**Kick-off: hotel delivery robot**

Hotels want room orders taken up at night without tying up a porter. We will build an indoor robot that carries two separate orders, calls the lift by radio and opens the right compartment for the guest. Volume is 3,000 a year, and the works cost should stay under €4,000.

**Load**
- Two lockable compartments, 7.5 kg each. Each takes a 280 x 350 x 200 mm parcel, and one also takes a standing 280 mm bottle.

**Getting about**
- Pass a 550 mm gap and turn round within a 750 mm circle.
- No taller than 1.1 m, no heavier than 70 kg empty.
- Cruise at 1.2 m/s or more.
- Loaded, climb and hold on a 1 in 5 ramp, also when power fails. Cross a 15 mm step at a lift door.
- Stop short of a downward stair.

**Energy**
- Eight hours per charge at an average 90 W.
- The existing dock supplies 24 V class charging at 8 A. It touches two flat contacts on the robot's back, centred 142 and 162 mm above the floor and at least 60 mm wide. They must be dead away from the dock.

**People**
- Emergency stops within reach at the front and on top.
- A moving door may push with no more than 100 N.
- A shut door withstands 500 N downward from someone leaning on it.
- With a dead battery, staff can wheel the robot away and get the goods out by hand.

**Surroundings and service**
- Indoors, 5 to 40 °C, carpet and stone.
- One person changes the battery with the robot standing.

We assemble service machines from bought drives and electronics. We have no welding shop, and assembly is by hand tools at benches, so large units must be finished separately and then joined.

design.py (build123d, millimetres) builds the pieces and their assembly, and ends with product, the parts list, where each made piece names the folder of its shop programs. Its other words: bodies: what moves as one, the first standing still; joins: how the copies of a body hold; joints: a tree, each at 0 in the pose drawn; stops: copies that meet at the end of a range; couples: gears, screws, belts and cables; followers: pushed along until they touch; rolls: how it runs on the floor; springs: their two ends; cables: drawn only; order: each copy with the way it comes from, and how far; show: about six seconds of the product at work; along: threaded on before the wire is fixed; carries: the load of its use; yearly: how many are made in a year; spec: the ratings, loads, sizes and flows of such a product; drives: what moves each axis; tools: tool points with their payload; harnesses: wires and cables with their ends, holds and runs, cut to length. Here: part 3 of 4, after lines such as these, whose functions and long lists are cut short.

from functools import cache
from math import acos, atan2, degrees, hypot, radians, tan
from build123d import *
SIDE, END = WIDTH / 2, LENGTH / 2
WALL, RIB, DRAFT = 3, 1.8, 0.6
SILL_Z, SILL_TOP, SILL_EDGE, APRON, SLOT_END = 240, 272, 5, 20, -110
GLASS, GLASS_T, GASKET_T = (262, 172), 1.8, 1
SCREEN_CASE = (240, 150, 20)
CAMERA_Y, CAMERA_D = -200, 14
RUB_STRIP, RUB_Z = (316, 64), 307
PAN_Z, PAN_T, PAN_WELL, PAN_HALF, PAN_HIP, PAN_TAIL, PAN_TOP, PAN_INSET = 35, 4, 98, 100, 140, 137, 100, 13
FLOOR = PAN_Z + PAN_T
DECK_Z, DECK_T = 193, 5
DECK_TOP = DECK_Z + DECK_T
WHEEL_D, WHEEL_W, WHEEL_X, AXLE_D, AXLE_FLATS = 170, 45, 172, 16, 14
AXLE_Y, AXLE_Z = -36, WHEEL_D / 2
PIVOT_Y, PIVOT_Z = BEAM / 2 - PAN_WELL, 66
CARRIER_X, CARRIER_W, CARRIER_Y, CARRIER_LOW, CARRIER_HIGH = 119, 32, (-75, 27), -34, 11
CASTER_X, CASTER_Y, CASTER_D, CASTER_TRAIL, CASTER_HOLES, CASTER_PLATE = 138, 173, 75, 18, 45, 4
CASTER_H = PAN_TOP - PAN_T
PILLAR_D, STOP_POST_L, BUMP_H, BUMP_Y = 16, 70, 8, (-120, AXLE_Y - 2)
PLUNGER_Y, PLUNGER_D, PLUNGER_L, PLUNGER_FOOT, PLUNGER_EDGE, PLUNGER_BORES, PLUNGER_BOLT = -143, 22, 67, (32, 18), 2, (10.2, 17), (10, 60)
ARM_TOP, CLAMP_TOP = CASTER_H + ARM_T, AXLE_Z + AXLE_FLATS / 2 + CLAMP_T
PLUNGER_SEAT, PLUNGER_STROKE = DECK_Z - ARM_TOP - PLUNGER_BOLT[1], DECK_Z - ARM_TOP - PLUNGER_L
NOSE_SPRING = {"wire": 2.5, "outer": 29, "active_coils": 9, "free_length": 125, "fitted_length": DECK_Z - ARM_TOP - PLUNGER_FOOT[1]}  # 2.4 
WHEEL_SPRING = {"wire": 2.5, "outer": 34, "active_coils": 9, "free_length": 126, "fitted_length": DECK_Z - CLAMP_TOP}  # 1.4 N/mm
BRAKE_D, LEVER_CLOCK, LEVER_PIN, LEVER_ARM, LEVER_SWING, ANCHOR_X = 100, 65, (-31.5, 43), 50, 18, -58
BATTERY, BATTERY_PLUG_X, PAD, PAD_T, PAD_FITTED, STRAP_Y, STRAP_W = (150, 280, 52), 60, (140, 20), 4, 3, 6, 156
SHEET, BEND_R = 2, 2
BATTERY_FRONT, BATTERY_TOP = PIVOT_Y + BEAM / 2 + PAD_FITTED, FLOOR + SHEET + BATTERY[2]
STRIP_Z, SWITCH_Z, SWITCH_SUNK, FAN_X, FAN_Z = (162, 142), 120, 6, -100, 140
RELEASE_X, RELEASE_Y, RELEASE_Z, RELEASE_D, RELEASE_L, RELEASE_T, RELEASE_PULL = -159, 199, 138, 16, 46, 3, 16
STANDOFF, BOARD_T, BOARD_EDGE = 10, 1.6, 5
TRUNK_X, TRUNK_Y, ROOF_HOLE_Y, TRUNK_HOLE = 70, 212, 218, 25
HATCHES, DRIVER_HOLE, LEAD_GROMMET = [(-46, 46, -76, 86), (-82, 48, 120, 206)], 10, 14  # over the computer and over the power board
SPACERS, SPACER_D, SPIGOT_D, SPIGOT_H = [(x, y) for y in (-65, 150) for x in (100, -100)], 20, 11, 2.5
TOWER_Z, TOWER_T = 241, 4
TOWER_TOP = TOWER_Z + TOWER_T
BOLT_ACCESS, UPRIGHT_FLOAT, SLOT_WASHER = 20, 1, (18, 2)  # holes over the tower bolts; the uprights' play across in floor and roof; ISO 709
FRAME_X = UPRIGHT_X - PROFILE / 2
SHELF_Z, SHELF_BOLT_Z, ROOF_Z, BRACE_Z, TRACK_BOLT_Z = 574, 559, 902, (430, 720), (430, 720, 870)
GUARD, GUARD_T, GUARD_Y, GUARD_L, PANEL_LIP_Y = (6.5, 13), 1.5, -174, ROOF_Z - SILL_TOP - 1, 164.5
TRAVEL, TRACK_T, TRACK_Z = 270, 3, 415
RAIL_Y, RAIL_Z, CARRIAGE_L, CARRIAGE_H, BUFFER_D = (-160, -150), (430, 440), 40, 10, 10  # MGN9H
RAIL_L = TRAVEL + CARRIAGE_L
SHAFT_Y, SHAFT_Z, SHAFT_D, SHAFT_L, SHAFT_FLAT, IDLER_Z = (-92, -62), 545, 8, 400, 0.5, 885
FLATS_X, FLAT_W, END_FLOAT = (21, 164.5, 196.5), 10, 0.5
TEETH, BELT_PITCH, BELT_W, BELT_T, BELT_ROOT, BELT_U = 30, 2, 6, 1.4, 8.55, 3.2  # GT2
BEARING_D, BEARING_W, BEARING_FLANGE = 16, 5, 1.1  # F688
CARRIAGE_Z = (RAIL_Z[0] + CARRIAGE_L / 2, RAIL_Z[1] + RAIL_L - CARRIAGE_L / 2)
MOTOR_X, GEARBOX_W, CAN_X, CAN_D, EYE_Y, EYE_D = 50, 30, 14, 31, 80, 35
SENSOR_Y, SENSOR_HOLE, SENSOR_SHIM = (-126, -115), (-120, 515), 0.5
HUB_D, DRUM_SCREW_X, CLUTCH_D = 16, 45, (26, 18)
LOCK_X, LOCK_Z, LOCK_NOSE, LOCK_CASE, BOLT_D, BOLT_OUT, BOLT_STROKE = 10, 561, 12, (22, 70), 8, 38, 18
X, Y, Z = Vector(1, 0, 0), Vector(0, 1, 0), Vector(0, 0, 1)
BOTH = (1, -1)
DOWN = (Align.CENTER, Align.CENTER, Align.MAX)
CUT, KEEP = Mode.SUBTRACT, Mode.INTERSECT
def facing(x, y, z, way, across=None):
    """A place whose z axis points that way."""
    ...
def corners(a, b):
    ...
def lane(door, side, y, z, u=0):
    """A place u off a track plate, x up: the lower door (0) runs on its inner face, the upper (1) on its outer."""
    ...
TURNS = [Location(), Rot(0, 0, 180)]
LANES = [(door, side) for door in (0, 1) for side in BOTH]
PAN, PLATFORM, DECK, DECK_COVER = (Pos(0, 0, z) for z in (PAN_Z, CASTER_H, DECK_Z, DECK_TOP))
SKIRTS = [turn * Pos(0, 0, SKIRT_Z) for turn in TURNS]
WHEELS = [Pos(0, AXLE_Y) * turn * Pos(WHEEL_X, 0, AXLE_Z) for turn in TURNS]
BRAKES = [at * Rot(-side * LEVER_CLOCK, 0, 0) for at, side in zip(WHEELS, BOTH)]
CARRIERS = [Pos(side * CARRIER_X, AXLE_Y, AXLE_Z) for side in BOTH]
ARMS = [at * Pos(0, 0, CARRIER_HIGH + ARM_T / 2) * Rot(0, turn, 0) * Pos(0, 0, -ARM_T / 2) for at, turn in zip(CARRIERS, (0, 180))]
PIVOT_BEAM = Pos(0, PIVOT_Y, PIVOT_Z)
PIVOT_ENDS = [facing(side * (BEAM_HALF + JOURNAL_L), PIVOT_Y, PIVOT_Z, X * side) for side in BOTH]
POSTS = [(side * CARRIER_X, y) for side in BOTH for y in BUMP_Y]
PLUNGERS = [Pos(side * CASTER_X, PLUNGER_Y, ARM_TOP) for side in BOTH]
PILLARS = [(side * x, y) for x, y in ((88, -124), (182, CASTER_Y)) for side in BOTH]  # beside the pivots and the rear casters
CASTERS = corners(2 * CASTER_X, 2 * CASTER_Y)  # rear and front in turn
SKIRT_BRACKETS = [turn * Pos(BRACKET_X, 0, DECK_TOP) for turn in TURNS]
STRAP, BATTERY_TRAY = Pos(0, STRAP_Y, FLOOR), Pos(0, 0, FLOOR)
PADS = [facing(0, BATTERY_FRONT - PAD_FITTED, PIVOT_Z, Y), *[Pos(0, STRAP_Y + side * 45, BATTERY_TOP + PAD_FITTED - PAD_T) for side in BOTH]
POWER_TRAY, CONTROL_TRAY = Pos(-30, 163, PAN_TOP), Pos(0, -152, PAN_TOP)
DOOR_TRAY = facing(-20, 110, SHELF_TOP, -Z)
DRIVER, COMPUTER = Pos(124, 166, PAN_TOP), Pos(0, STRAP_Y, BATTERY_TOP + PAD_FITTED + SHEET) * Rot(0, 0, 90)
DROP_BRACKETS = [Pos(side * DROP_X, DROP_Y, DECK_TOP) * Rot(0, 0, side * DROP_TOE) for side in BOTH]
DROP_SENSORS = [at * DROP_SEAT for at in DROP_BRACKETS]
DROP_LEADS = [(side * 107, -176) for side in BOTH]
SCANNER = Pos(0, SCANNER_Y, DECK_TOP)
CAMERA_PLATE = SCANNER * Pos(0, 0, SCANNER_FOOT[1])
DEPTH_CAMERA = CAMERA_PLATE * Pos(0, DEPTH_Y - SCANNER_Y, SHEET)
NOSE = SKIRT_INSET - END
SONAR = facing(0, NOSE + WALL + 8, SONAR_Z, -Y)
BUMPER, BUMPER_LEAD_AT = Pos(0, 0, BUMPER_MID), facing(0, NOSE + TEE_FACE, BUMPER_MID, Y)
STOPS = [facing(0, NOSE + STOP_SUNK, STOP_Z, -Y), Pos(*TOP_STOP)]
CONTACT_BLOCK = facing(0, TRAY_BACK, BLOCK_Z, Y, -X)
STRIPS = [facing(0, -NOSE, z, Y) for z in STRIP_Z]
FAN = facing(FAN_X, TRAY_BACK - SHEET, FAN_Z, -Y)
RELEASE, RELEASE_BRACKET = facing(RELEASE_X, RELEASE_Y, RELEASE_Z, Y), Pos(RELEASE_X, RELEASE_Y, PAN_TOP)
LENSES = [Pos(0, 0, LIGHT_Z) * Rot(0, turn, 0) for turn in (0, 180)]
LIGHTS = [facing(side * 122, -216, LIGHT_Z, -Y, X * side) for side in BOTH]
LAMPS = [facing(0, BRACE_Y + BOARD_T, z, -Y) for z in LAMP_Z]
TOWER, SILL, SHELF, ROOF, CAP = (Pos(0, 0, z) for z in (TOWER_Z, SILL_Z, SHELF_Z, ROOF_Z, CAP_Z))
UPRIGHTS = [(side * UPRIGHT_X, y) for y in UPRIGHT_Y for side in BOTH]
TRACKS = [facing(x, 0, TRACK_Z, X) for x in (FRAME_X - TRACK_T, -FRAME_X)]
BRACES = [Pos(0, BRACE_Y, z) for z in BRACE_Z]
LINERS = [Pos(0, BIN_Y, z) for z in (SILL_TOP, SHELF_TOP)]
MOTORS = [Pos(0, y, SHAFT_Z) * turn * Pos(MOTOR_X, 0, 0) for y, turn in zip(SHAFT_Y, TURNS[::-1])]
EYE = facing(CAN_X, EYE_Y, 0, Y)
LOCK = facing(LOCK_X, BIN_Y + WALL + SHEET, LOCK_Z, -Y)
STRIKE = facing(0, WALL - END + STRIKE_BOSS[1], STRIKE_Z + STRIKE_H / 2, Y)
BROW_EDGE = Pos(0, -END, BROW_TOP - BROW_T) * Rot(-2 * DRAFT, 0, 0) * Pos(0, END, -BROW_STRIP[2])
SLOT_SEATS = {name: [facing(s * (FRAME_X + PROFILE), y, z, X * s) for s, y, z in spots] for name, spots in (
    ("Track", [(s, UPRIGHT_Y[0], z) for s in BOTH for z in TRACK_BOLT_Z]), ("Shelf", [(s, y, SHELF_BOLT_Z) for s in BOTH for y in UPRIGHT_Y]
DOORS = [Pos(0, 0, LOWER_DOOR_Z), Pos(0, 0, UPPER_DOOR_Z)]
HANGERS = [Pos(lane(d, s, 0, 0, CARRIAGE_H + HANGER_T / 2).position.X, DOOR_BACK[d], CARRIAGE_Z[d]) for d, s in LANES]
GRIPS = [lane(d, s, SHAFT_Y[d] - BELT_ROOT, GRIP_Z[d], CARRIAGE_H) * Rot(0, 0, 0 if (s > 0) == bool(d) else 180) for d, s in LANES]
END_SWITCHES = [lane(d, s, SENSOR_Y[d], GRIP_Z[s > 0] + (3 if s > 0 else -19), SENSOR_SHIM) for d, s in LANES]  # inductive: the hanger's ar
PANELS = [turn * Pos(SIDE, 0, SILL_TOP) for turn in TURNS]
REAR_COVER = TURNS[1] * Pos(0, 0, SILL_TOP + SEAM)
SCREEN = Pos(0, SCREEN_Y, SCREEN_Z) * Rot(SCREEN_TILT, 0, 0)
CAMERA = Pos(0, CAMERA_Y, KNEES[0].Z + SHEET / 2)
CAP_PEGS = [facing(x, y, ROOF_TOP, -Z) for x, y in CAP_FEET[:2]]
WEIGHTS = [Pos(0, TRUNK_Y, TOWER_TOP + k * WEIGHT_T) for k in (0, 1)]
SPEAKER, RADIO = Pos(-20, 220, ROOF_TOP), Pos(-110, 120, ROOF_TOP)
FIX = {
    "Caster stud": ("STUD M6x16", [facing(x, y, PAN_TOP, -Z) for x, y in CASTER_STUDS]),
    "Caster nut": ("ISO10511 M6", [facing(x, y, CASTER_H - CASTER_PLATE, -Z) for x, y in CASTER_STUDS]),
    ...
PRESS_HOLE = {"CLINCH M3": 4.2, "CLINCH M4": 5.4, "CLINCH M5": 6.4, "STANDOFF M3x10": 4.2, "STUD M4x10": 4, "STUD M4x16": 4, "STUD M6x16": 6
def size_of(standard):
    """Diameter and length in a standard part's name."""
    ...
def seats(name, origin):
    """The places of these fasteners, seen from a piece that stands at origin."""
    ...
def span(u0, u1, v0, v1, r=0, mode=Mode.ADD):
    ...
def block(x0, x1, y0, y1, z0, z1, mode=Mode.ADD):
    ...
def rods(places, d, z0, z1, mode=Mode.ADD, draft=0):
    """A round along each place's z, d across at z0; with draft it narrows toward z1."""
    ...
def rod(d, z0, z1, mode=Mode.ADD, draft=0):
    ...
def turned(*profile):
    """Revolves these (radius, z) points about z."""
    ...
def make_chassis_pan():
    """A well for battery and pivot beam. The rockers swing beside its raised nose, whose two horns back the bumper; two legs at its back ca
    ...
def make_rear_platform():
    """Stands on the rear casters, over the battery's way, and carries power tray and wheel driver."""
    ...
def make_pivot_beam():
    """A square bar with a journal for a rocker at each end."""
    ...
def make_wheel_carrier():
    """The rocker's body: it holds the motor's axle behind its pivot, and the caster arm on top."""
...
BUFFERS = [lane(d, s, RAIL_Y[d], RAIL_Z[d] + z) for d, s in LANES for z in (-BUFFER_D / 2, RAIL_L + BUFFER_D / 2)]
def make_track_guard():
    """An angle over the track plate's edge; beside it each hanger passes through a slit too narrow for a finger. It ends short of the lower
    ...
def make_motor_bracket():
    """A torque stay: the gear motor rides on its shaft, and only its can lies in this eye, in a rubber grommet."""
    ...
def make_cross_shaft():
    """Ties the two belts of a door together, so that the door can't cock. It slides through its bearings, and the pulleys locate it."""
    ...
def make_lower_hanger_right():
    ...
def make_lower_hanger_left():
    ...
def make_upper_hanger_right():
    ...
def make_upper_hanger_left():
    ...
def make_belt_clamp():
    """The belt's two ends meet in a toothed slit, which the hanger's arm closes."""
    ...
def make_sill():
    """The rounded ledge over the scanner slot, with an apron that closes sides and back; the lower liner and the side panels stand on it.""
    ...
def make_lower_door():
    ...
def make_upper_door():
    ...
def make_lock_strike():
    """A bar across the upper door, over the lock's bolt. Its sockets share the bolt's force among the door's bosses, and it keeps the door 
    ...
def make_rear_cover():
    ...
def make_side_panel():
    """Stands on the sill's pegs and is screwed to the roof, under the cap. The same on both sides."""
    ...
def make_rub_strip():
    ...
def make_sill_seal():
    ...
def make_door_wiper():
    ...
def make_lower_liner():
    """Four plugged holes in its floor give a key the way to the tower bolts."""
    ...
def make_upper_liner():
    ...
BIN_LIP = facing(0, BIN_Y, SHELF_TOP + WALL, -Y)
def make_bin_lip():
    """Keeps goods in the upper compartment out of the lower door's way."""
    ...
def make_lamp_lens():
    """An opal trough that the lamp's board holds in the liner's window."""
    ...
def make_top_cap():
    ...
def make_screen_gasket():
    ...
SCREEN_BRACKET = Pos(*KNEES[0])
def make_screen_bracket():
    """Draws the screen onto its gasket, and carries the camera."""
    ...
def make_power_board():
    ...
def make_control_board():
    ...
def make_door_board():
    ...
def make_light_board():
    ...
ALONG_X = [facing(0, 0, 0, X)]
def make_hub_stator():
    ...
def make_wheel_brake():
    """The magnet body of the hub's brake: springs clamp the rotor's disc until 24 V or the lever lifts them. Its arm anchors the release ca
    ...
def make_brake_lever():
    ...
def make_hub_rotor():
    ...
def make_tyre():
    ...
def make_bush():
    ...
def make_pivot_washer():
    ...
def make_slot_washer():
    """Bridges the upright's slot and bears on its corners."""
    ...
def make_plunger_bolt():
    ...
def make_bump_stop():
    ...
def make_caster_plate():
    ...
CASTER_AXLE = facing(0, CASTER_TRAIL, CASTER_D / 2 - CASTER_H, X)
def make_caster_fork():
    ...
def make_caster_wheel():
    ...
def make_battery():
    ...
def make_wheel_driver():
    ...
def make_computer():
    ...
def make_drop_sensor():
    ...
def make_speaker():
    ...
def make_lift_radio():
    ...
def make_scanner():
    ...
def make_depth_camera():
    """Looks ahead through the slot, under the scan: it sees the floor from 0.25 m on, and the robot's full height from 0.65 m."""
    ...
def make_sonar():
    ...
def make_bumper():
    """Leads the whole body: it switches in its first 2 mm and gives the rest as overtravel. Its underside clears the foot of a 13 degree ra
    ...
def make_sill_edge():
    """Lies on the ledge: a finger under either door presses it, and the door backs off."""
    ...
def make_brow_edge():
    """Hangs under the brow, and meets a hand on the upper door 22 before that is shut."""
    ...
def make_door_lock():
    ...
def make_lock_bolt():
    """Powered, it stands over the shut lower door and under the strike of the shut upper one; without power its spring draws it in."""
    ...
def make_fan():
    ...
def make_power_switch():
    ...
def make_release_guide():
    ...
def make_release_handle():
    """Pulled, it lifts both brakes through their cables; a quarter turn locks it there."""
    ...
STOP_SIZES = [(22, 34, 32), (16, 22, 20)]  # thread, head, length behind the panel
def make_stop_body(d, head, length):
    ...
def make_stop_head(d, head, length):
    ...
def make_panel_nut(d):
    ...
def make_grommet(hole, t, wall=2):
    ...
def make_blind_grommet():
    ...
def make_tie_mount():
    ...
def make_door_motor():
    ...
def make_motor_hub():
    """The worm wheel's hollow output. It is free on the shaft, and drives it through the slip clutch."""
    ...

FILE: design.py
CLUTCH_TAPS = [facing(x - MOTOR_X, 0, -d / 2, -Z) for x, d in zip((DRUM_SCREW_X, FLATS_X[0]), CLUTCH_D)]


def make_clutch_drum():
    """Slips at 0.6 N m, 63 N at the door: over the drive's 50 N, and low enough for a hand to push a stopped door away."""
    with BuildPart() as drum:
        rods(ALONG_X, CLUTCH_D[0], -24, -1)
        rods(ALONG_X, HUB_D + 0.02, -10, -1, CUT)
        rods(ALONG_X, 12, -24, -10, CUT)
        rods(CLUTCH_TAPS[:1], 4, 0, -CLUTCH_D[0] / 2, CUT)
    return drum.part


def make_clutch_hub():
    with BuildPart() as hub:
        rods(ALONG_X, CLUTCH_D[1], -34, -24)
        rods(ALONG_X, 12, -24, -10.5)
        rods(ALONG_X, SHAFT_D + 0.02, -34, 0, CUT)
        rods(CLUTCH_TAPS[1:], 4, 0, -CLUTCH_D[1] / 2, CUT)
    return hub.part


def belt_wheel(bore):
    """The flanged rim of pulley and idler, drawn at the root of its teeth."""
    a, b = BELT_U - 0.5, BELT_U + BELT_W + 0.5
    turned((bore / 2, a - 0.6), (11.5, a - 0.6), (11.5, a), (BELT_ROOT, a), (BELT_ROOT, b), (11.5, b), (11.5, b + 1), (bore / 2, b + 1))


PULLEY_SCREW = FLATS_X[2] - FRAME_X


def make_pulley():
    with BuildPart() as pulley:
        belt_wheel(SHAFT_D)
        rod(10, BEARING_FLANGE + END_FLOAT, 3)  # set on a feeler, so that the frame's width puts no load on the bearings
        rod(16, 10, 18)
        rod(SHAFT_D + 0.02, 0, 18, CUT)
        rods([facing(0, 0, PULLEY_SCREW, -X)], 4, 0, 8, CUT)
    return pulley.part


def make_idler():
    with BuildPart() as idler:
        belt_wheel(7.1)
        rod(11.1, 4.9, 7.1, CUT)
    return idler.part


def make_idler_sleeve():
    with BuildPart() as sleeve:
        turned((2.05, 0), (4.5, 0), (4.5, 1.2), (3.5, 1.2), (3.5, 5), (5.5, 5), (5.5, 7), (3.5, 7), (3.5, 11), (2.05, 11))
    return sleeve.part


def make_belt():
    centres = IDLER_Z - SHAFT_Z
    with BuildPart() as belt:
        with BuildSketch(Plane.XY.offset(BELT_U)):
            with Locations((centres / 2, 0)):
                SlotCenterToCenter(centres, 2 * (BELT_ROOT + BELT_T))
                SlotCenterToCenter(centres, 2 * BELT_ROOT, mode=CUT)
        extrude(amount=BELT_W)
    return belt.part


def make_bearing_outer():
    with BuildPart() as race:
        rod(BEARING_D + 2, 0, BEARING_FLANGE)
        rod(BEARING_D, 0, BEARING_FLANGE - BEARING_W)
        rod(10.7, BEARING_FLANGE, -BEARING_W, CUT)
    return race.part


def make_bearing_inner():
    with BuildPart() as race:
        rod(10.6, BEARING_FLANGE, BEARING_FLANGE - BEARING_W)
        rod(SHAFT_D, BEARING_FLANGE, -BEARING_W, CUT)
    return race.part


def rail_section(play=0):
    with BuildSketch(Plane.YZ) as section:
        span(-4.5 - play, 4.5 + play, 0, 6.5 + play)
        with Locations((-4.5, 4.5), (4.5, 4.5)):
            Circle(1 - play, mode=CUT)
    return section.sketch


def make_rail():
    with BuildPart() as rail:
        extrude(rail_section(), amount=RAIL_L)
        with Locations(*[(x, 0, 6.5) for x in range(15, RAIL_L, 20)]):
            CounterBoreHole(1.75, 3, 3.5)
    return rail.part


def make_carriage():
    with BuildPart() as carriage:
        block(-CARRIAGE_L / 2, CARRIAGE_L / 2, -10, 10, 2, CARRIAGE_H)
        extrude(rail_section(0.03), amount=CARRIAGE_L, both=True, mode=CUT)
        rods([Pos(x, y, CARRIAGE_H) for x, y in corners(16, 15)], 3, 0, -3.5, CUT)
    return carriage.part


def make_buffer():
    with BuildPart() as buffer:
        rod(BUFFER_D, 0, 8.5)
        rod(3, 0, -TRACK_T)
    return buffer.part


def make_end_switch():
    with BuildPart() as switch:
        block(-11, 12, -4, 4, 0, 7)
        block(4, 12, -4, 4, 0, 8)
        rods([Pos(-4, 0)], 3.2, 0, 7, CUT)
    return switch.part


DISPLAY = (222, 132)


def make_touchscreen():
    with BuildPart() as screen:
        with BuildSketch():
            RectangleRounded(*GLASS, 8)
        extrude(amount=-GLASS_T)
        with BuildSketch():
            RectangleRounded(*SCREEN_CASE[:2], 4)
        extrude(amount=-GLASS_T - SCREEN_CASE[2])
        Box(*DISPLAY, GLASS_T, align=DOWN, mode=CUT)
        rods(seats("Screen screw", SCREEN), 4, 0, -10, CUT)
    return screen.part


def make_display():
    with BuildPart() as display:
        Box(*DISPLAY, GLASS_T, align=DOWN)
    return display.part


def make_camera():
    """Looks up, at ceiling marks and at codes that a guest shows."""
    with BuildPart() as camera:
        block(-27, 27, -9, 9, 0, 8)
        rod(CAMERA_D, 0, 14.5)
        rods(seats("Camera screw", CAMERA), 3, 0, -8, CUT)
    return camera.part


def make_cap_peg():
    with BuildPart() as peg:
        turned((0, -6), (2, -6), (2, 0), (2.75, 0), (2.75, 2.5), (4.25, 2.5), (4.25, 4.9), (0, 4.9))  # DIN 923
        block(-5, 5, -0.5, 0.5, 3.7, 5, CUT)
    return peg.part


@cache
def make_fastener(standard):
    kind, (d, length) = standard.split()[0], size_of(standard)
    with BuildPart() as part:
        if kind in ("ISO7380", "ISO4762", "ISO4026", "TAPPING"):
            head, high = {"ISO7380": ((1.9 if d < 6 else 1.75) * d, 0.55 * d), "ISO4762": (1.5 * d + 1, d), "ISO4026": (d, 0), "TAPPING": (1.9 * d, 0.83 * d)}[kind]
            if high:
                rod(head, 0, high)
                fillet(part.edges().sort_by(Axis.Z)[-1], high * {"ISO7380": 0.85, "ISO4762": 0.1, "TAPPING": 0.45}[kind])
            rod(d, 0, -length)
            with BuildSketch(Plane.XY.offset(high)):
                RegularPolygon(d * {"ISO4762": 0.4, "ISO4026": 0.25}.get(kind, 0.32), 6, major_radius=False)
            extrude(amount=-0.38 * d, mode=CUT)
        elif kind == "STUD":
            rod(d, 0, length)
        elif kind == "ISO4017":
            with BuildSketch():
                RegularPolygon(3.5, 6, major_radius=False)
            extrude(amount=2.8)
            rod(d, 0, -length)
        elif kind == "ISO7089":
            bore, outside, t = {3: (3.2, 7, 0.5), 4: (4.3, 9, 0.8), 8: (8.4, 16, 1.6)}[d]
            rod(outside, 0, t)
            rod(bore, 0, t, CUT)
        else:
            if kind in ("ISO4032", "ISO10511"):
                flats, high, collar = {4: (7, 3.2, 5), 5: (8, 4.7, 6.2), 6: (10, 5.2, 7), 8: (13, 6.8, 9.2)}[d]
                with BuildSketch():
                    RegularPolygon(flats / 2, 6, major_radius=False)
                extrude(amount=high)
                if kind == "ISO10511":
                    rod(flats - 0.5, 0, collar)
            elif kind == "CLINCH":
                rod({3: 6.3, 4: 7.9, 5: 8.7}[d], 0, min(d / 2, 2))
                rod(PRESS_HOLE[standard], 0, -0.9)
            else:
                rod(*{"STANDOFF": (4.2, 0, length), "INSERT": (d + 1, 0, -length)}[kind])
            rod(d, -20, 20, CUT)
    return part.part


def fasteners(name):
    return [at * make_fastener(FIX[name][0]) for at in FIX[name][1]]


def at_each(places, piece):
    return [at * piece for at in places]


if __name__ == "__main__":
    assembly = Compound(children=[
        PAN * make_chassis_pan(),  # Chassis pan-1
        PLATFORM * make_rear_platform(),  # Rear platform-1

        *at_each([Pos(x, y, CASTER_H) for x, y in CASTERS], make_caster_plate()),  # Caster plate
        *at_each([Pos(x, y, CASTER_H) for x, y in CASTERS], make_caster_fork()),  # Caster fork
        *at_each([Pos(x, y, CASTER_H) * CASTER_AXLE for x, y in CASTERS], make_caster_wheel()),  # Caster wheel
        PIVOT_BEAM * make_pivot_beam(),  # Pivot beam-1
        *at_each(CARRIERS, make_wheel_carrier()),  # Wheel carrier
        *at_each([facing(s * (CARRIER_X + way * CARRIER_W / 2), PIVOT_Y, PIVOT_Z, X * s * way) for s in BOTH for way in BOTH], make_bush()),  # Bush
        *at_each(PIVOT_ENDS, make_pivot_washer()),  # Pivot washer
        *at_each(ARMS, make_caster_arm()),  # Caster arm
        *at_each([Pos(x, y, DECK_Z - STOP_POST_L) for x, y in POSTS], make_stop_post()),  # Stop post
        *at_each([facing(x, y, DECK_Z - STOP_POST_L, -Z) for x, y in POSTS], make_bump_stop()),  # Bump stop
        *at_each(PLUNGERS, make_plunger()),  # Plunger
        *at_each([at * facing(0, 0, DECK_Z - ARM_TOP, -Z) for at in PLUNGERS], make_plunger_bolt()),  # Plunger bolt
        *at_each([at * Pos(0, 0, PLUNGER_FOOT[1]) for at in PLUNGERS], make_nose_spring()),  # Nose spring
        *at_each([at * Pos(0, 0, CLAMP_TOP - AXLE_Z) for at in CARRIERS], make_wheel_spring()),  # Wheel spring
        *at_each([at * Pos(0, 0, AXLE_FLATS / 2) for at in CARRIERS], make_axle_clamp()),  # Axle clamp
        *at_each(WHEELS, make_hub_stator()),  # Hub stator
        *at_each(BRAKES, make_wheel_brake()),  # Wheel brake
        *at_each(BRAKES, make_brake_lever()),  # Brake lever
        *at_each(WHEELS, make_hub_rotor()),  # Hub rotor
        *at_each(WHEELS, make_tyre()),  # Tyre
        *at_each([Pos(x, y, PAN_TOP) for x, y in PILLARS], make_deck_pillar()),  # Deck pillar
        *at_each(PADS, make_battery_pad()),  # Battery pad
        Pos(0, BATTERY_FRONT + BATTERY[1] / 2, FLOOR + SHEET) * make_battery(),  # Battery-1
        BATTERY_TRAY * make_battery_tray(),  # Battery tray-1
        STRAP * make_battery_strap(),  # Battery strap-1
        POWER_TRAY * make_power_tray(),  # Power tray-1
        POWER_TRAY * Pos(0, 0, STANDOFF) * make_power_board(),  # Power board-1
        CONTROL_TRAY * make_control_tray(),  # Control tray-1
        CONTROL_TRAY * Pos(0, 0, STANDOFF) * make_control_board(),  # Control board-1
        FAN * make_fan(),  # Fan-1
        RELEASE_BRACKET * make_release_bracket(),  # Release bracket-1
        RELEASE * make_release_guide(),  # Release guide-1
        RELEASE * make_release_handle(),  # Release handle-1
        RELEASE * Pos(0, 0, -RELEASE_T) * make_panel_nut(RELEASE_D),  # Release nut-1
        CONTACT_BLOCK * make_contact_block(),  # Contact block-1
        *at_each(STRIPS, make_charging_strip()),  # Charging strip
        facing(0, -NOSE - SWITCH_SUNK, SWITCH_Z, Y) * make_power_switch(),  # Power switch-1
        DRIVER * make_wheel_driver(),  # Wheel driver-1
        COMPUTER * make_computer(),  # Computer-1
        *at_each(DROP_SENSORS, make_drop_sensor()),  # Drop sensor
        *at_each(DROP_BRACKETS, make_drop_bracket()),  # Drop bracket
        *at_each([Pos(x, y, DECK_Z) for x, y in DROP_LEADS], make_grommet(LEAD_GROMMET, DECK_T)),  # Sensor grommet
        DECK * make_deck(),  # Deck-1
        Pos(TRUNK_X, TRUNK_Y, DECK_Z) * make_grommet(TRUNK_HOLE, DECK_T),  # Deck grommet-1
        SCANNER * make_scanner(),  # Laser scanner-1
        CAMERA_PLATE * make_camera_plate(),  # Camera plate-1
        DEPTH_CAMERA * make_depth_camera(),  # Depth camera-1
        *at_each([Pos(x, y, DECK_TOP) for x, y in SPACERS], make_tower_spacer()),  # Tower spacer
        *at_each(SKIRT_BRACKETS, make_skirt_bracket()),  # Skirt bracket
        DECK_COVER * make_deck_cover(),  # Deck cover-1
        SKIRTS[0] * make_front_skirt(),  # Front skirt-1
        SKIRTS[1] * make_rear_skirt(),  # Rear skirt-1
        BUMPER * make_bumper(),  # Bumper-1
        BUMPER * make_bumper_rail(),  # Bumper rail-1
        *at_each(LENSES, make_light_lens()),  # Light lens
        *at_each(LIGHTS + LAMPS, make_light_board()),  # Light board
        SONAR * make_sonar(),  # Ultrasonic sensor-1
        STOPS[0] * make_stop_body(*STOP_SIZES[0]),  # Front stop switch-1
        STOPS[0] * make_stop_head(*STOP_SIZES[0]),  # Front stop button-1
        STOPS[0] * Pos(0, 0, -WALL) * make_panel_nut(STOP_SIZES[0][0]),  # Front stop nut-1
        TOWER * make_tower_floor(),  # Tower floor-1
        Pos(TRUNK_X, TRUNK_Y, TOWER_Z) * make_grommet(TRUNK_HOLE, TOWER_T),  # Floor grommet-1
        *at_each(WEIGHTS, make_counterweight()),  # Counterweight
        *at_each([Pos(x, y, TOWER_TOP) for x, y in UPRIGHTS], make_upright()),  # Upright
        SILL * make_sill(),  # Sill-1
        Pos(0, 0, SILL_TOP) * make_sill_seal(),  # Sill seal-1
        Pos(0, 0, SILL_TOP) * make_sill_edge(),  # Sill edge-1
        BROW_EDGE * make_brow_edge(),  # Brow edge-1
        LOCK * make_door_lock(),  # Door lock-1
        LOCK * make_lock_bolt(),  # Lock bolt-1
        LOCK * Pos(0, 0, SHEET + WALL) * make_panel_nut(LOCK_NOSE),  # Lock nut-1
        *at_each([at for places in SLOT_SEATS.values() for at in places], make_slot_washer()),  # Slot washer
        SHELF * make_shelf(),  # Shelf-1
        *at_each([SHELF * at for at in SHELF_TIES.values()] + TRACK_TIES + list(BASE_TIES.values()), make_tie_mount()),  # Tie mount
        DOOR_TRAY * Pos(0, 0, STANDOFF) * make_door_board(),  # Door board-1
        *at_each(TRACKS, make_track_plate()),  # Track plate
        *at_each([Pos(s * FRAME_X, GUARD_Y, SILL_TOP + GUARD_L / 2) * Rot(0, 90 - 90 * s, 0) for s in BOTH], make_track_guard()),  # Track guard
        *at_each([lane(1, s, *SENSOR_HOLE, -TRACK_T) for s in BOTH], make_grommet(LEAD_GROMMET, TRACK_T)),  # Track grommet
        *at_each(MOTORS, make_motor_bracket()),  # Motor bracket
        *at_each([at * EYE for at in MOTORS], make_grommet(EYE_D, SHEET, 2.2)),  # Motor grommet
        *at_each(MOTORS, make_door_motor()),  # Door motor
        *at_each(MOTORS, make_motor_hub()),  # Motor hub
        *at_each(MOTORS, make_clutch_drum()),  # Clutch drum
        *at_each(MOTORS, make_clutch_hub()),  # Clutch hub
        *at_each([facing(0, y, SHAFT_Z, -Z) for y in SHAFT_Y], make_cross_shaft()),  # Cross shaft
        *at_each([lane(d, s, SHAFT_Y[d], SHAFT_Z) for d, s in LANES], make_bearing_outer()),  # Bearing outer ring
        *at_each([lane(d, s, SHAFT_Y[d], SHAFT_Z) for d, s in LANES], make_bearing_inner()),  # Bearing inner ring
        *at_each([lane(d, s, SHAFT_Y[d], SHAFT_Z) for d, s in LANES], make_pulley()),  # Pulley
        *at_each([lane(d, s, SHAFT_Y[d], SHAFT_Z) for d, s in LANES], make_belt()),  # Belt
        *at_each([lane(d, s, SHAFT_Y[d], IDLER_Z) for d, s in LANES], make_idler()),  # Idler
        *at_each([lane(d, s, SHAFT_Y[d], IDLER_Z) for d, s in LANES], make_idler_sleeve()),  # Idler sleeve
        *at_each([lane(d, s, RAIL_Y[d], RAIL_Z[d]) for d, s in LANES], make_rail()),  # Rail
        *at_each([lane(d, s, RAIL_Y[d], CARRIAGE_Z[d]) for d, s in LANES], make_carriage()),  # Carriage
        *at_each(BUFFERS, make_buffer()),  # Buffer
        *at_each(END_SWITCHES, make_end_switch()),  # End switch
        *at_each(GRIPS, make_belt_clamp()),  # Belt clamp
        HANGERS[0] * make_lower_hanger_right(),  # Lower hanger right-1
        HANGERS[1] * make_lower_hanger_left(),  # Lower hanger left-1
        HANGERS[2] * make_upper_hanger_right(),  # Upper hanger right-1
        HANGERS[3] * make_upper_hanger_left(),  # Upper hanger left-1
        DOORS[0] * make_lower_door(),  # Lower door-1
        DOORS[1] * make_upper_door(),  # Upper door-1
        STRIKE * make_lock_strike(),  # Lock strike-1
        DOORS[1] * Pos(0, 0, 0.8) * make_door_wiper(),  # Door wiper-1
        LINERS[0] * make_lower_liner(),  # Lower liner-1
        *at_each([Pos(x, y, SILL_TOP) for x, y in SPACERS], make_blind_grommet()),  # Blind grommet
        LINERS[1] * make_upper_liner(),  # Upper liner-1
        BIN_LIP * make_bin_lip(),  # Bin lip-1
        *at_each([at * Pos(0, 0, BOARD_T) for at in LAMPS], make_lamp_lens()),  # Lamp lens
        *at_each(BRACES, make_rear_brace()),  # Rear brace
        ROOF * make_roof(),  # Roof-1
        Pos(TRUNK_X, ROOF_HOLE_Y, ROOF_Z) * make_grommet(TRUNK_HOLE, SHEET),  # Roof grommet-1
        SPEAKER * make_speaker(),  # Speaker-1
        RADIO * make_lift_radio(),  # Lift radio-1
        *at_each(PANELS, make_side_panel()),  # Side panel
        *at_each([turn * facing(SIDE, 0, RUB_Z, X) for turn in TURNS], make_rub_strip()),  # Rub strip
        REAR_COVER * make_rear_cover(),  # Rear cover-1
        CAP * make_top_cap(),  # Top cap-1
        *at_each(CAP_PEGS, make_cap_peg()),  # Cap peg
        SCREEN * Pos(0, 0, -GLASS_T - GASKET_T) * make_screen_gasket(),  # Screen gasket-1
        SCREEN * make_touchscreen(),  # Touchscreen-1
        SCREEN * make_display(),  # Display-1
        SCREEN_BRACKET * make_screen_bracket(),  # Screen bracket-1
        CAMERA * make_camera(),  # Camera-1
        STOPS[1] * make_stop_body(*STOP_SIZES[1]),  # Top stop switch-1
        STOPS[1] * make_stop_head(*STOP_SIZES[1]),  # Top stop button-1
        STOPS[1] * Pos(0, 0, -WALL) * make_panel_nut(STOP_SIZES[1][0]),  # Top stop nut-1
        *fasteners("Caster stud"),  # Caster stud
        *fasteners("Caster nut"),  # Caster nut
        *fasteners("Platform stud"),  # Platform stud
        *fasteners("Platform nut"),  # Platform nut
        *fasteners("Post screw"),  # Post screw
        *fasteners("Deck screw"),  # Deck screw
        *fasteners("Axle screw"),  # Axle screw
        *fasteners("Caster screw"),  # Caster screw
        *fasteners("Beam screw"),  # Beam screw
        *fasteners("Pivot screw"),  # Pivot screw
        *fasteners("Arm screw"),  # Arm screw
        *fasteners("Battery screw"),  # Battery screw
        *fasteners("Strap screw"),  # Strap screw
        *fasteners("Tray screw"),  # Tray screw
        *fasteners("Unit screw"),  # Unit screw
        *fasteners("Standoff"),  # Standoff
        *fasteners("Board screw"),  # Board screw
        *fasteners("Drop sensor screw"),  # Drop sensor screw
        *fasteners("Drop bracket screw"),  # Drop bracket screw
        *fasteners("Plunger nut"),  # Plunger nut
        *fasteners("Release screw"),  # Release screw
        *fasteners("Bumper screw"),  # Bumper screw
        *fasteners("Scanner screw"),  # Scanner screw
        *fasteners("Depth camera screw"),  # Depth camera screw
        *fasteners("Fan screw"),  # Fan screw
        *fasteners("Block screw"),  # Block screw
        *fasteners("Strip stud"),  # Strip stud
        *fasteners("Strip nut"),  # Strip nut
        *fasteners("Terminal nut"),  # Terminal nut
        *fasteners("Bracket screw"),  # Bracket screw
        *fasteners("Skirt screw"),  # Skirt screw
        *fasteners("Tab screw"),  # Tab screw
        *fasteners("Deck cover screw"),  # Deck cover screw
        *fasteners("Light screw"),  # Light screw
        *fasteners("Sonar screw"),  # Sonar screw
        *fasteners("Tower washer"),  # Tower washer
        *fasteners("Tower bolt"),  # Tower bolt
        *fasteners("Upright screw"),  # Upright screw
        *fasteners("Weight screw"),  # Weight screw
        *fasteners("Sill washer"),  # Sill washer
        *fasteners("Sill screw"),  # Sill screw
        *fasteners("Track nut"),  # Track nut
        *fasteners("Track bolt"),  # Track bolt
        *fasteners("Shelf bolt"),  # Shelf bolt
        *fasteners("Shelf nut"),  # Shelf nut
        *fasteners("Brace bolt"),  # Brace bolt
        *fasteners("Brace nut"),  # Brace nut
        *fasteners("Liner screw"),  # Liner screw
        *fasteners("Liner nut"),  # Liner nut
        *fasteners("Liner back screw"),  # Liner back screw
        *fasteners("Motor stud"),  # Motor stud
        *fasteners("Motor nut"),  # Motor nut
        *fasteners("Set screw"),  # Set screw
        *fasteners("Drum screw"),  # Drum screw
        *fasteners("Rail screw"),  # Rail screw
        *fasteners("Carriage screw"),  # Carriage screw
        *fasteners("Clamp screw"),  # Clamp screw
        *fasteners("Idler screw"),  # Idler screw
        *fasteners("Idler nut"),  # Idler nut
        *fasteners("Switch shim"),  # Switch shim
        *fasteners("Switch screw"),  # Switch screw
        *fasteners("Door screw"),  # Door screw
        *fasteners("Strike insert"),  # Strike insert
        *fasteners("Strike screw, nylon patch"),  # Strike screw, nylon patch
        *fasteners("Panel screw"),  # Panel screw
        *fasteners("Panel nut"),  # Panel nut
        *fasteners("Roof unit screw"),  # Roof unit screw
        *fasteners("Roof unit nut"),  # Roof unit nut
        *fasteners("Brow screw"),  # Brow screw
        *fasteners("Rear screw"),  # Rear screw
        *fasteners("Rear nut"),  # Rear nut
        *fasteners("Cap insert"),  # Cap insert
        *fasteners("Cap screw"),  # Cap screw
        *fasteners("Screen foot screw"),  # Screen foot screw
        *fasteners("Screen screw"),  # Screen screw
        *fasteners("Camera screw"),  # Camera screw
    ])


def copies(name, *numbers):
    return [f"{name}-{k}" for k in numbers or range(1, len(FIX[name][1]) + 1)]


def run(name, first, last):
    return copies(name, *range(first, last + 1))


def put(names, way=None, travel=40, **more):
    return {"put": [names] if isinstance(names, str) else names, **({"from": list(way), "travel": travel} if way else {}), **more}


def drive(name, *numbers, clear=6, side=None, **more):
    """Steps that bring these fasteners in along their own axes; side: the move by which they reach that line."""
    standard, places = FIX[name]
    ways, back = {}, -1 if standard.startswith(("STUD", "STANDOFF")) else 1
    for k in numbers or range(1, len(places) + 1):
        ways.setdefault(tuple(round(back * v, 5) + 0.0 for v in Plane(places[k - 1]).z_dir), []).append(f"{name}-{k}")
    travel = size_of(standard)[1] + clear
    return [put(names, path=[list(Vector(way) * travel), list(side)], **more) if side else put(names, way, travel, **more) for way, names in ways.items()]


def bolt_up(name, *numbers):
    """Steps for bolts that go through an upright, each with its washer."""
    kinds = [kind for kind, places in SLOT_SEATS.items() for _ in places]
    washers = [put(f"Slot washer-{kinds.index(name) + k}", Plane(SLOT_SEATS[name][k - 1]).z_dir, 10) for k in numbers]
    return [*washers, *drive(f"{name} bolt", *numbers)]


def group(name, *steps):
    return {"group": name, "steps": list(steps)}


def made(material, finish, *names):
    return {name: {"folder": name.lower().replace(" ", "_"), "material": material, "finish": finish} for name in names}


def bought(what, finish, grams, **more):
    return {"bought": what, "finish": finish, "grams": grams, **more}


def threads(places, d, deep, male=False, pitch=None):
    pitch = pitch or {3: 0.5, 4: 0.7, 6: 1, 8: 1.25}[d]
    return [{"male": male, "d": d, "pitch": pitch, "from": list(at.position), "to": list((at * Pos(0, 0, -deep)).position)} for at in places]


def hinge(name, on, at, axis):
    return {"name": name, "type": "hinge", "on": on, "moves": name, "at": list(at), "axis": list(axis)}


def slide(name, at, low, high, axis=Z):
    return {"name": name, "type": "slide", "on": "frame", "moves": name, "at": list(at), "axis": list(axis), "range": [low, high]}


def each_to(names, others, kind):
    """Joins the first copies, in equal shares, to the others."""
    return [[name, others[k * len(others) // len(names)], kind] for k, name in enumerate(names)]


HANDS, LEVELS = ("right", "left"), ("lower", "upper")
LANE_WAYS = [X * (s if d else -s) for d, s in LANES]
HUB = "hub servo motor 6.5 inch, 24 V 200 W, with Hall sensors, 1024-line encoder and 12 N m power-off brake with release lever"
CASTER = "swivel castor 75 mm, polyurethane, 60 x 60 plate"
GEAR_MOTOR = "worm gear motor 5840, 24 V 15 W, 50:1, hollow output, with Hall encoder"
CLUTCH, SOLENOID = "friction slip clutch 0.6 N m, bores 16 and 8", f"solenoid bolt 12 V 6 W, stroke {BOLT_STROKE}, spring return, open without power"
PULL = "turn-to-lock T-handle control with two Bowden cables and a signal contact"
GUIDE, IDLER, BEARING = f"linear rail MGN9 x {RAIL_L} with MGN9H carriage", "GT2 idler pulley, 30 teeth, with ball bearing", "flanged ball bearing F688-2RS"
PANEL_PC = "touchscreen computer 10.1 inch, 12 V 10 W, with Wi-Fi, 4G and amplifier"
STOP_UNITS = [f"emergency stop switch {d} mm, latching, 2 NC, 24 V 3 A" for d, _, _ in STOP_SIZES]
WHITE = "#f4f1ea plastic"

pieces = {
    **made("mild steel S235", "black paint", "Chassis pan", "Rear platform", "Deck", "Tower floor"),
    **made("mild steel S235", "zinc steel", "Axle clamp", "Caster arm", "Skirt bracket", "Track plate", "Release bracket"),
    **made("spring steel", "steel", "Nose spring", "Wheel spring"),
    **made("steel DC01", "zinc steel", "Battery strap", "Battery tray", "Camera plate", "Drop bracket", "Rear brace", "Motor bracket", "Screen bracket", *[f"{a} hanger {b}" for a in ("Lower", "Upper") for b in HANDS]),
    **made("aluminium 5052-H32", "aluminium", "Power tray", "Control tray", "Shelf", "Roof"),
    **made("aluminium 6061-T6", "aluminium", "Wheel carrier", "Deck pillar", "Stop post"),
    **made("aluminium 6063-T6", "aluminium", "Upright", "Track guard", "Bumper rail"),
    **made("steel C45", "zinc steel", "Pivot beam"),
    **made("free-cutting steel 11SMnPb30", "zinc steel", "Tower spacer"),
    **made("stainless steel 303", "stainless steel", "Cross shaft"),
    **made("brass C260", "nickel", "Charging strip"),
    **made("acetal (POM)", "black plastic", "Belt clamp", "Plunger"),
    **made("PC-ABS", WHITE, "Front skirt", "Rear skirt", "Top cap"),
    **made("ABS", WHITE, "Sill", "Lower door", "Upper door", "Side panel", "Rear cover"),
    **made("ABS", "#c9c6c0 plastic", "Deck cover"),
    **made("PC-ABS V0", "black plastic", "Contact block"),
    **made("PP", "#d9dadc plastic", "Lower liner", "Upper liner"),
    **made("ABS", "#d9dadc plastic", "Bin lip"),
    **made("PC", "#e4f1ff plastic", "Light lens", "Lamp lens"),
    **made("rubber EPDM", "black rubber", "Rub strip"),
    **made("foam", "black foam", "Battery pad", "Screen gasket"),
    **made("foam", "light grey foam", "Sill seal"),
    **made("felt", "dark grey felt", "Door wiper"),
    **made("FR4", "green", "Power board", "Control board", "Door board"),
    **made("FR4", "white", "Light board"),
    **made("mild steel S235", "zinc steel", "Counterweight"),
    **made("aluminium 6061-T6", "aluminium", "Lock strike"),
    "Hub stator": bought(HUB, "steel", 1700),
    "Wheel brake": bought(HUB, "blackened steel", 850),
    "Brake lever": bought(HUB, "zinc steel", 14),
    "Hub rotor": bought(HUB, "dark grey paint", 1300),
    "Tyre": bought(HUB, "black rubber", 450, material="rubber"),
    "Caster plate": bought(CASTER, "zinc steel", 170),
    "Caster fork": bought(CASTER, "zinc steel", 160),
    "Caster wheel": bought(CASTER, "dark grey plastic", 100),
    "Bush": bought("flanged polymer plain bush 16 x 18 x 13", "dark grey plastic", 1.3, material="PA6"),
    "Pivot washer": bought("large washer ISO 7093 M8", "zinc steel", 6),
    "Slot washer": bought("extra large washer ISO 7094 M5", "zinc steel", 3.6),
    "Plunger bolt": bought("shoulder screw ISO 7379 {} x {}, M8".format(*PLUNGER_BOLT), "blackened steel", 52, threads=threads([Location()], 8, 13, True)),
    "Bump stop": bought("rubber buffer 16 x 8 with M6 stud", "black rubber", 7, threads=threads([Location()], 6, 12, True)),
    "Battery": bought("lithium-ion battery pack 24 V 30 Ah, 30 A, with protection and thermistor", "blue plastic", 5200),
    "Wheel driver": bought("two-channel servo driver 24 V, 2 x 15 A, with CAN, stop input, two brake outputs and free-wheel input", "black paint", 430),
    "Computer": bought("fanless navigation computer 12 V 15 W", "aluminium", 620),
    "Laser scanner": bought("lidar scanner 25 m, 5 V 2 W", "black plastic", 190),
    "Depth camera": bought("time-of-flight depth camera 120 x 100 degrees, 4 m, 5 V 2 W, USB", "#c9c6c0 plastic", 30,
                           threads=threads([at * Pos(0, 0, -SHEET) for at in seats("Depth camera screw", DEPTH_CAMERA)], 3, 5.5)),
    "Drop sensor": bought("time-of-flight laser range sensor 5 V, 2 m, 100 Hz", "#c9c6c0 plastic", 3),
    "Ultrasonic sensor": bought("ultrasonic range sensor 5 V", "black plastic", 18),
    "Bumper": bought("safety switch edge 19 x 12, hollow rubber, preformed, for a T rail, with 8k2 end resistor", "black rubber", 90, material="rubber"),
    "Sill edge": bought("anti-pinch sensing edge 5.5 x 4, self-adhesive, with 8k2 end resistor", "white rubber", 10, material="rubber"),
    "Brow edge": bought("anti-pinch sensing edge 12 x 14, hollow rubber on a preformed metal foot, with 8k2 end resistor", "light grey rubber", 55,
                        threads=threads([at * Pos(0, 0, -SHEET) for at in seats("Brow screw", BROW_EDGE)], 3, 5)),
    "Door lock": bought(SOLENOID, "zinc steel", 130, threads=threads([Pos(0, 0, SHEET + WALL)], LOCK_NOSE, SHEET + WALL, True, 1)),
    "Lock bolt": bought(SOLENOID, "stainless steel", 39),
    "Lock nut": bought(f"panel nut M{LOCK_NOSE} x 1", "nickel", 2, material="brass", threads=threads([Location()], LOCK_NOSE, 3, pitch=1)),
    "Blind grommet": bought(f"blind rubber grommet, hole {BOLT_ACCESS}, groove {WALL}", "light grey rubber", 2, material="rubber"),
    "Fan": bought("fan 40 x 10, 12 V 1 W", "black plastic", 15),
    "Power switch": {"bought": "SWITCH rocker"},
    "Release guide": bought(PULL, "zinc steel", 90, threads=threads([Location()], RELEASE_D, 10, True, 1)),
    "Release handle": bought(PULL, "#e0b020 plastic", 20),
    "Release nut": bought(f"panel nut M{RELEASE_D} x 1", "nickel", 3, material="brass", threads=threads([Location()], RELEASE_D, 3, pitch=1)),
    **{f"{a} stop switch": bought(unit, "#c9c9c9 plastic", 1.5 * d, threads=threads([Location()], d, 14, True, 1)) for a, unit, (d, _, _) in zip(("Front", "Top"), STOP_UNITS, STOP_SIZES)},
    **{f"{a} stop button": bought(unit, "#b3202a plastic", 6) for a, unit in zip(("Front", "Top"), STOP_UNITS)},
    **{f"{a} stop nut": bought(f"panel nut M{d} x 1", "nickel", d / 6, material="brass", threads=threads([Location()], d, 3, pitch=1)) for a, (d, _, _) in zip(("Front", "Top"), STOP_SIZES)},
    **{f"{a} grommet": bought(f"rubber grommet, hole {d}, groove {t}", "black rubber", 2, material="rubber")
       for a, d, t in (("Deck", TRUNK_HOLE, DECK_T), ("Floor", TRUNK_HOLE, TOWER_T), ("Roof", TRUNK_HOLE, SHEET), ("Track", LEAD_GROMMET, TRACK_T), ("Sensor", LEAD_GROMMET, DECK_T), ("Motor", EYE_D, SHEET))},
    "Cap peg": bought("shoulder screw DIN 923 M4, shoulder 5.5 x 2.5", "zinc steel", 2, threads=threads([Location()], 4, 6, True)),
    "Tie mount": bought("self-adhesive cable tie mount 19 x 19", "white plastic", 0.7, material="PA6"),
    "Door motor": bought(GEAR_MOTOR, "zinc steel", 350),
    "Motor hub": bought(GEAR_MOTOR, "steel", 26),
    "Clutch drum": bought(CLUTCH, "steel", 60, threads=threads(CLUTCH_TAPS[:1], 4, 5.5)),
    "Clutch hub": bought(CLUTCH, "steel", 22, threads=threads(CLUTCH_TAPS[1:], 4, 5.5)),
    "Bearing outer ring": bought(BEARING, "steel", 3),
    "Bearing inner ring": bought(BEARING, "steel", 1.5),
    "Pulley": bought("GT2 timing pulley, 30 teeth, bore 8", "aluminium", 9, threads=threads([facing(-8, 0, PULLEY_SCREW, -X)], 4, 4.5)),
    "Belt": bought(f"GT2 timing belt {2 * (IDLER_Z - SHAFT_Z) + TEETH * BELT_PITCH} x {BELT_W}", "black rubber", 7, material="rubber"),
    "Idler": bought(IDLER, "aluminium", 7),
    "Idler sleeve": bought(IDLER, "steel", 3),
    "Rail": bought(GUIDE, "steel", 118),
    "Carriage": bought(GUIDE, "steel", 26, threads=threads([Pos(x, y, CARRIAGE_H) for x, y in corners(16, 15)], 3, 3.4)),
    "Buffer": bought("rubber buffer 10 x 8.5 with M3 stud", "black rubber", 2, threads=threads([Location()], 3, TRACK_T, True)),
    "End switch": bought("inductive proximity sensor 8 x 23, range 2.5 mm, 12 V NPN", "orange plastic", 4),
    "Speaker": bought("boxed speaker 4 ohm 3 W", "black plastic", 30),
    "Lift radio": bought("LoRa radio module 5 V 1 W, with aerial", "black paint", 60),
    "Touchscreen": bought(PANEL_PC, "black plastic", 700, threads=threads([at * Pos(0, 0, -SHEET) for at in seats("Screen screw", SCREEN)], 4, 7.5)),
    "Display": bought(PANEL_PC, "#3f8fe8 plastic", 130),
    "Camera": bought("camera module 5 V 1 W, USB", "black plastic", 15, threads=threads([at * Pos(0, 0, -SHEET) for at in seats("Camera screw", CAMERA)], 3, 5.5)),
    **{name: {"bought": standard} for name, (standard, _) in FIX.items()},
}

def swing(y, top):
    """The angle at which a rocker's face at height top meets the far edge of the bump stop at y."""
    reach, rise = abs(y - PIVOT_Y) + PILLAR_D / 2, DECK_Z - STOP_POST_L - BUMP_H - PIVOT_Z
    return round(degrees(acos((top - PIVOT_Z) / hypot(reach, rise)) - atan2(reach, rise)), 1)


ROCK = [-swing(BUMP_Y[0], ARM_TOP), swing(BUMP_Y[1], CLAMP_TOP)]
bodies = {"frame": [], "brake release": ["Release handle-1"], "door lock": ["Lock bolt-1"]}
joints = [slide("brake release", RELEASE.position, 0, RELEASE_PULL, Y) | {"holds_by": ["Release handle-1", "Release guide-1"]},
          slide("door lock", LOCK.position, 0, BOLT_STROKE, Y)]
drives = [{"joint": "door lock", "by": ["Door lock-1", "Lock bolt-1"], "rated": 1, "peak": 1, "speed": 200}]
stops, couples, followers, springs, cables = [], [], [], [], []
SHEATH_WAYS = [[((-95, 96, 150), X), ((40, 92, 146), X)], [((-120, 112, 134), (1, -0.3, 0)), ((-86, 78, 128), -Y)]]  # the Bowden cables, from the handle to each brake
for k, hand in enumerate(HANDS):
    n, rocker, wheel = k + 1, f"{hand} suspension", f"{hand} wheel"
    bodies[rocker] = [*[f"{name}-{n}" for name in ("Wheel carrier", "Caster arm", "Axle clamp", "Hub stator", "Wheel brake")], f"Caster plate-{2 * n}", *run("Bush", 2 * k + 1, 2 * n),
                      *[copy for name in ("Axle screw", "Arm screw", "Caster screw") for copy in run(name, 4 * k + 1, 4 * n)]]
    bodies[wheel] = [f"Hub rotor-{n}", f"Tyre-{n}"]
    joints += [hinge(rocker, "frame", (BOTH[k] * CARRIER_X, PIVOT_Y, PIVOT_Z), X) | {"range": ROCK}, hinge(wheel, rocker, WHEELS[k].position, X)]
    stops += [{"joint": rocker, "at": at, "between": [f"{name}-{n}", f"Bump stop-{2 * k + i}"]} for i, (at, name) in enumerate(zip(ROCK, ("Caster arm", "Axle clamp")), 1)]
    drives.append({"joint": wheel, "by": [f"Hub stator-{n}", f"Hub rotor-{n}"], "rated": 8.5, "peak": 17, "speed": 1010, "brake": True})  # 13 degrees with full load asks 7.3 of the brake's 12 N m
    plunger, lever, foot, seat = f"{hand} plunger", f"{hand} brake lever", PLUNGERS[k].position, CARRIERS[k].position
    bodies[plunger], bodies[lever] = [f"Plunger-{n}"], [f"Brake lever-{n}"]
    joints.append(slide(plunger, foot, 0, PLUNGER_STROKE))
    stops += [{"joint": plunger, "at": at, "between": [f"Plunger-{n}", other]} for at, other in ((0, f"Plunger bolt-{n}"), (PLUNGER_STROKE, "Deck-1"))]
    followers.append({"joint": plunger, "between": [f"Plunger-{n}", f"Caster arm-{n}"], "toward": -1})
    springs += [{"copy": f"{name} spring-{n}", "from": ["frame", [at.X, at.Y, DECK_Z]], "to": [body, [at.X, at.Y, DECK_Z - sizes["fitted_length"]]]}
                for name, at, body, sizes in (("Nose", foot, plunger, NOSE_SPRING), ("Wheel", seat, rocker, WHEEL_SPRING))]
    pin, tip, anchor = ((BRAKES[k] * Pos(x, 0, LEVER_PIN[1] + arm)).position for x, arm in ((LEVER_PIN[0], 0), (LEVER_PIN[0] - 2, LEVER_ARM), (ANCHOR_X, LEVER_ARM)))
    outward, outlet = list(X * BOTH[k]), (RELEASE * Pos(2.5 * BOTH[k], 0, -RELEASE_L)).position
    joints.append(hinge(lever, rocker, pin, -Plane(BRAKES[k]).y_dir) | {"range": [0, LEVER_SWING]})
    couples.append({"follows": lever, "drive": "brake release", "ratio": LEVER_SWING / RELEASE_PULL, "cable": True})
    sheath = [["frame", list(outlet), list(-Y)], *[["frame", list(at), list(way)] for at, way in SHEATH_WAYS[k]], [rocker, list(anchor), outward]]
    cables += [{"d": 1.2, "finish": "stainless steel", "through": [["brake release", list(outlet + Y * 8), list(-Y)], *sheath, [lever, list(tip), outward]]},
               {"d": 4, "finish": "black plastic", "through": sheath}]
for n, (x, y) in enumerate(CASTERS, 1):
    bodies[f"caster swivel {n}"], bodies[f"caster wheel {n}"] = [f"Caster fork-{n}"], [f"Caster wheel-{n}"]
    joints += [hinge(f"caster swivel {n}", "frame" if y > 0 else f"{HANDS[x < 0]} suspension", (x, y, CASTER_H - 13), Z),
               hinge(f"caster wheel {n}", f"caster swivel {n}", (x, y + CASTER_TRAIL, CASTER_D / 2), X)]
for d, level in enumerate(LEVELS):
    n, door, shaft, pair, stroke = d + 1, f"{level} door", f"{level} shaft", (2 * d + 1, 2 * d + 2), (TRAVEL, -TRAVEL)[d]
    bodies[door] = [f"{level.title()} door-1", *[f"{level.title()} hanger {hand}-1" for hand in HANDS], *copies("Carriage", *pair), *copies("Belt clamp", *pair),
                    *run("Carriage screw", 8 * d + 1, 8 * n), *run("Clamp screw", 4 * d + 1, 4 * n), *run("Door screw", 6 * d + 1, 6 * n),
                    *["Door wiper-1", "Lock strike-1", *copies("Strike insert"), *copies("Strike screw, nylon patch")] * d]
    bodies[shaft] = [f"Cross shaft-{n}", *[f"{name}-{n}" for name in ("Motor hub", "Clutch drum", "Clutch hub", "Drum screw")],
                     *copies("Pulley", *pair), *copies("Bearing inner ring", *pair), *run("Set screw", 3 * d + 1, 3 * n)]
    joints += [slide(door, (0, RAIL_Y[d], CARRIAGE_Z[d]), *sorted((0, stroke))) | {"after": {"door lock": BOLT_STROKE}}, hinge(shaft, "frame", (0, SHAFT_Y[d], SHAFT_Z), X)]
    stops += [{"joint": door, "at": at, "between": [f"Carriage-{pair[0]}", f"Buffer-{4 * d + i}"]} for i, at in enumerate(sorted((0, stroke)), 1)]
    couples.append({"follows": shaft, "drive": door, "ratio": -360 / (TEETH * BELT_PITCH), "between": [f"Pulley-{pair[0]}", f"Belt clamp-{pair[0]}"], "belt": f"Belt-{pair[0]}"})
    drives.append({"joint": door, "by": [f"Door motor-{n}", f"Motor hub-{n}"], "rated": 50, "peak": 50, "speed": 120})  # the bridge's current limit caps the force
    for i, hand in zip(pair, HANDS):
        idler = f"{level} {hand} idler"
        bodies[idler] = [f"Idler-{i}"]
        joints.append(hinge(idler, "frame", lane(*LANES[i - 1], SHAFT_Y[d], IDLER_Z, 6).position, X))
        couples.append({"follows": idler, "drive": shaft, "between": [f"Idler-{i}", f"Pulley-{i}"], "belt": f"Belt-{i}"})

joins = [
    *each_to(copies("Caster stud") + copies("Platform stud"), ["Rear platform-1"], "press"),
    *each_to(run("Bush", 1, 4), run("Wheel carrier", 1, 2), "press"),
    *each_to(run("Battery pad", 1, 3), ["Pivot beam-1", "Battery strap-1", "Battery strap-1"], "glue"),
    *each_to(run("Standoff", 1, 12), ["Power tray-1", "Control tray-1", "Shelf-1"], "press"),
    ["Standoff-13", "Power tray-1", "press"],
    *each_to(copies("Strip stud"), run("Charging strip", 1, 2), "press"),
    *each_to(copies("Shelf nut") + copies("Liner nut") + copies("Motor stud"), ["Shelf-1"], "press"),
    *each_to(copies("Brace nut"), run("Rear brace", 1, 2), "press"),
    *each_to(copies("Panel nut") + copies("Roof unit nut"), ["Roof-1"], "press"),
    *each_to(copies("Cap insert"), ["Top cap-1"], "press"),
    *each_to(copies("Strike insert"), ["Upper door-1"], "press"),
    *each_to(run("Bearing outer ring", 1, 4), run("Track plate", 1, 2) * 2, "press"),
    *each_to(copies("Track nut"), run("Track plate", 1, 2), "press"),
    *each_to(run("Motor grommet", 1, 2) * 2, run("Door motor", 1, 2) + run("Motor bracket", 1, 2), "press"),  # the can squeezes the rubber into the eye
    *each_to(run("Track guard", 1, 2), run("Track plate", 1, 2), "glue"),
    *each_to(run("Light lens", 1, 2), ["Front skirt-1"], "glue"),
    ["Bumper-1", "Bumper rail-1", "snap"],
    *each_to(run("Rub strip", 1, 2), run("Side panel", 1, 2), "glue"),
    *each_to(["Sill seal-1", "Sill edge-1", "Door wiper-1", "Screen gasket-1"], ["Sill-1", "Sill-1", "Upper door-1", "Top cap-1"], "glue"),
    *each_to(run("Tie mount", 1, len(SHELF_TIES) + 6), ["Shelf-1"] * len(SHELF_TIES) + run("Track plate", 1, 2) + ["Deck-1", "Wheel driver-1"] + ["Front skirt-1"] * 2, "glue"),
    ["Power switch-1", "Contact block-1", "snap"],
]

CASTER_PARTS = [[f"Caster {part}-{n}" for part in ("plate", "fork", "wheel")] for n in range(1, 5)]
BASE_MOUNTS = {name: f"Tie mount-{n}" for n, name in enumerate(BASE_TIES, len(SHELF_TIES) + len(TRACK_TIES) + 1)}
order = [put("Chassis pan-1"), group("platform", put("Rear platform-1"), *drive("Caster stud"), *drive("Platform stud")), put("@platform", Z), *drive("Platform nut", clear=CASTER_H),
         *[put(caster, -Z, 70) for caster in CASTER_PARTS[::2]], *drive("Caster nut", clear=CASTER_H),
         put(run("Deck pillar", 1, 4), Z), *drive("Post screw"), put("Pivot beam-1", Z, 60), *drive("Beam screw"), put("Battery pad-1", Y),
         group("strap", put("Battery strap-1"), put(run("Battery pad", 2, 3), -Z, 70)), put("@strap", Z, 80), *drive("Strap screw")]
for k, hand in enumerate(HANDS):
    n, out, four = k + 1, X * BOTH[k], range(4 * k + 1, 4 * k + 5)
    order += [group(f"{hand} rocker", put(f"Wheel carrier-{n}"), put(f"Bush-{2 * k + 1}", out), put(f"Bush-{2 * n}", -out), put(f"Caster arm-{n}", Z), *drive("Arm screw", *four),
                    put(CASTER_PARTS[2 * k + 1], -Z, 70), *drive("Caster screw", *four, clear=CASTER_H)),
              put(f"@{hand} rocker", out, 110), put(f"Pivot washer-{n}", out), *drive("Pivot screw", n),
              put([f"Hub stator-{n}", f"Wheel brake-{n}", f"Brake lever-{n}", f"Hub rotor-{n}", f"Tyre-{n}"], out, 120), put(f"Axle clamp-{n}", Z), *drive("Axle screw", *four)]
order += [
    *[group(f"strip {n}", put(f"Charging strip-{n}"), *drive("Strip stud", 2 * n - 1, 2 * n)) for n in (1, 2)],
    group("contacts", put("Contact block-1"), put("@strip 1", Y), put("@strip 2", Y), *drive("Strip nut", clear=14), *drive("Terminal nut", clear=12), put("Power switch-1", Y)),
    group("power", put("Power tray-1"), *drive("Standoff", 1, 2, 3, 4, 13), put("@contacts", Y), *drive("Block screw"), put("Fan-1", -Y), *drive("Fan screw"),
          put("Power board-1", path=[[0, 0, 4], [0, -100, 0]]), *drive("Board screw", 1, 2, 3, 4, 13)),
    group("control", put("Control tray-1"), *drive("Standoff", 5, 6, 7, 8), put("Control board-1", Z), *drive("Board screw", 5, 6, 7, 8)),
    put("@power", Z, 110), put("@control", Z, 110), *drive("Tray screw"),
    group("driver", put("Wheel driver-1"), put(BASE_MOUNTS["battery"], -X)), put("@driver", Z, 110),
    put("Computer-1", Z, 110), *drive("Unit screw"),
    put("Release bracket-1", Z, 110), *drive("Release screw"), put(["Release guide-1", "Release handle-1"], Y, 70), put("Release nut-1", -Y, 50),
    *[group(f"drop sensor {n}", put(f"Drop bracket-{n}"), put(f"Drop sensor-{n}", Plane(at).z_dir), *drive("Drop sensor screw", 2 * n - 1, 2 * n)) for n, at in enumerate(DROP_SENSORS, 1)],
    group("depth camera", put("Camera plate-1"), put("Depth camera-1", Z), *drive("Depth camera screw")),
    group("deck", put("Deck-1"), put(["Deck grommet-1", *run("Sensor grommet", 1, 2)], Z), put(BASE_MOUNTS["lan"], -Z), put(run("Tower spacer", 1, 4), Z), *drive("Tower washer", 1, 2, 3, 4), *drive("Tower bolt", 1, 2, 3, 4),
          put(run("Stop post", 1, 4), -Z), *drive("Deck screw", 1, 2, 3, 4), put(run("Bump stop", 1, 4), -Z), put("Laser scanner-1", Z), put("@depth camera", Z), *drive("Scanner screw"),
          put(run("Nose spring", 1, 2), -Z), put(run("Plunger", 1, 2), -Z, 90), put(run("Plunger bolt", 1, 2), -Z, 110), *drive("Plunger nut", clear=12),
          put("@drop sensor 1", Z), put("@drop sensor 2", Z), *drive("Drop bracket screw")),
    put(run("Wheel spring", 1, 2), Z), put("@deck", Z, 100), *drive("Deck screw", 5, 6, 7, 8), put(run("Skirt bracket", 1, 2), Z, 130), *drive("Bracket screw"),
    put("Deck cover-1", Z, 60), *drive("Deck cover screw"),
]


def rail_steps(n):
    way = LANE_WAYS[n - 1]
    return [put([f"Rail-{n}", f"Carriage-{n}"], way), *drive("Rail screw", *range(4 * n - 3, 4 * n + 1)), put(copies("Buffer", 2 * n - 1, 2 * n), way)]


for k, hand in enumerate(HANDS):
    inward = LANE_WAYS[k]
    steps = [put(f"Track plate-{k + 1}"), *drive("Track nut", *range(3 * k + 1, 3 * k + 4)), put(f"Track grommet-{k + 1}", X), put(f"Tie mount-{len(SHELF_TIES) + k + 1}", inward), *rail_steps(k + 1)]
    for n in (k + 1, k + 3):
        way = LANE_WAYS[n - 1]
        steps += [put([f"Bearing outer ring-{n}", f"Bearing inner ring-{n}"], way), put([f"Idler sleeve-{n}", f"Idler-{n}"], way), *drive("Idler screw", n), *drive("Idler nut", n),
                  *drive("Switch shim", n), put(f"End switch-{n}", way), *drive("Switch screw", n)]
    # The inner belt hangs slack on its idler until the plate is on the shaft; the idler's slot then tensions it
    steps += [put(f"Belt clamp-{k + 1}", inward), put(f"Belt-{k + 1}", in_place="threaded"), put(f"Lower hanger {hand}-1", inward),
              *drive("Clamp screw", 2 * k + 1, 2 * k + 2), *drive("Carriage screw", *range(4 * k + 1, 4 * k + 5)),
              *rail_steps(k + 3), put(f"Track guard-{k + 1}", -inward), put(f"Upright-{k + 1}", -inward), *bolt_up("Track", *range(3 * k + 1, 3 * k + 4))]
    order.append(group(f"{hand} track", *steps))
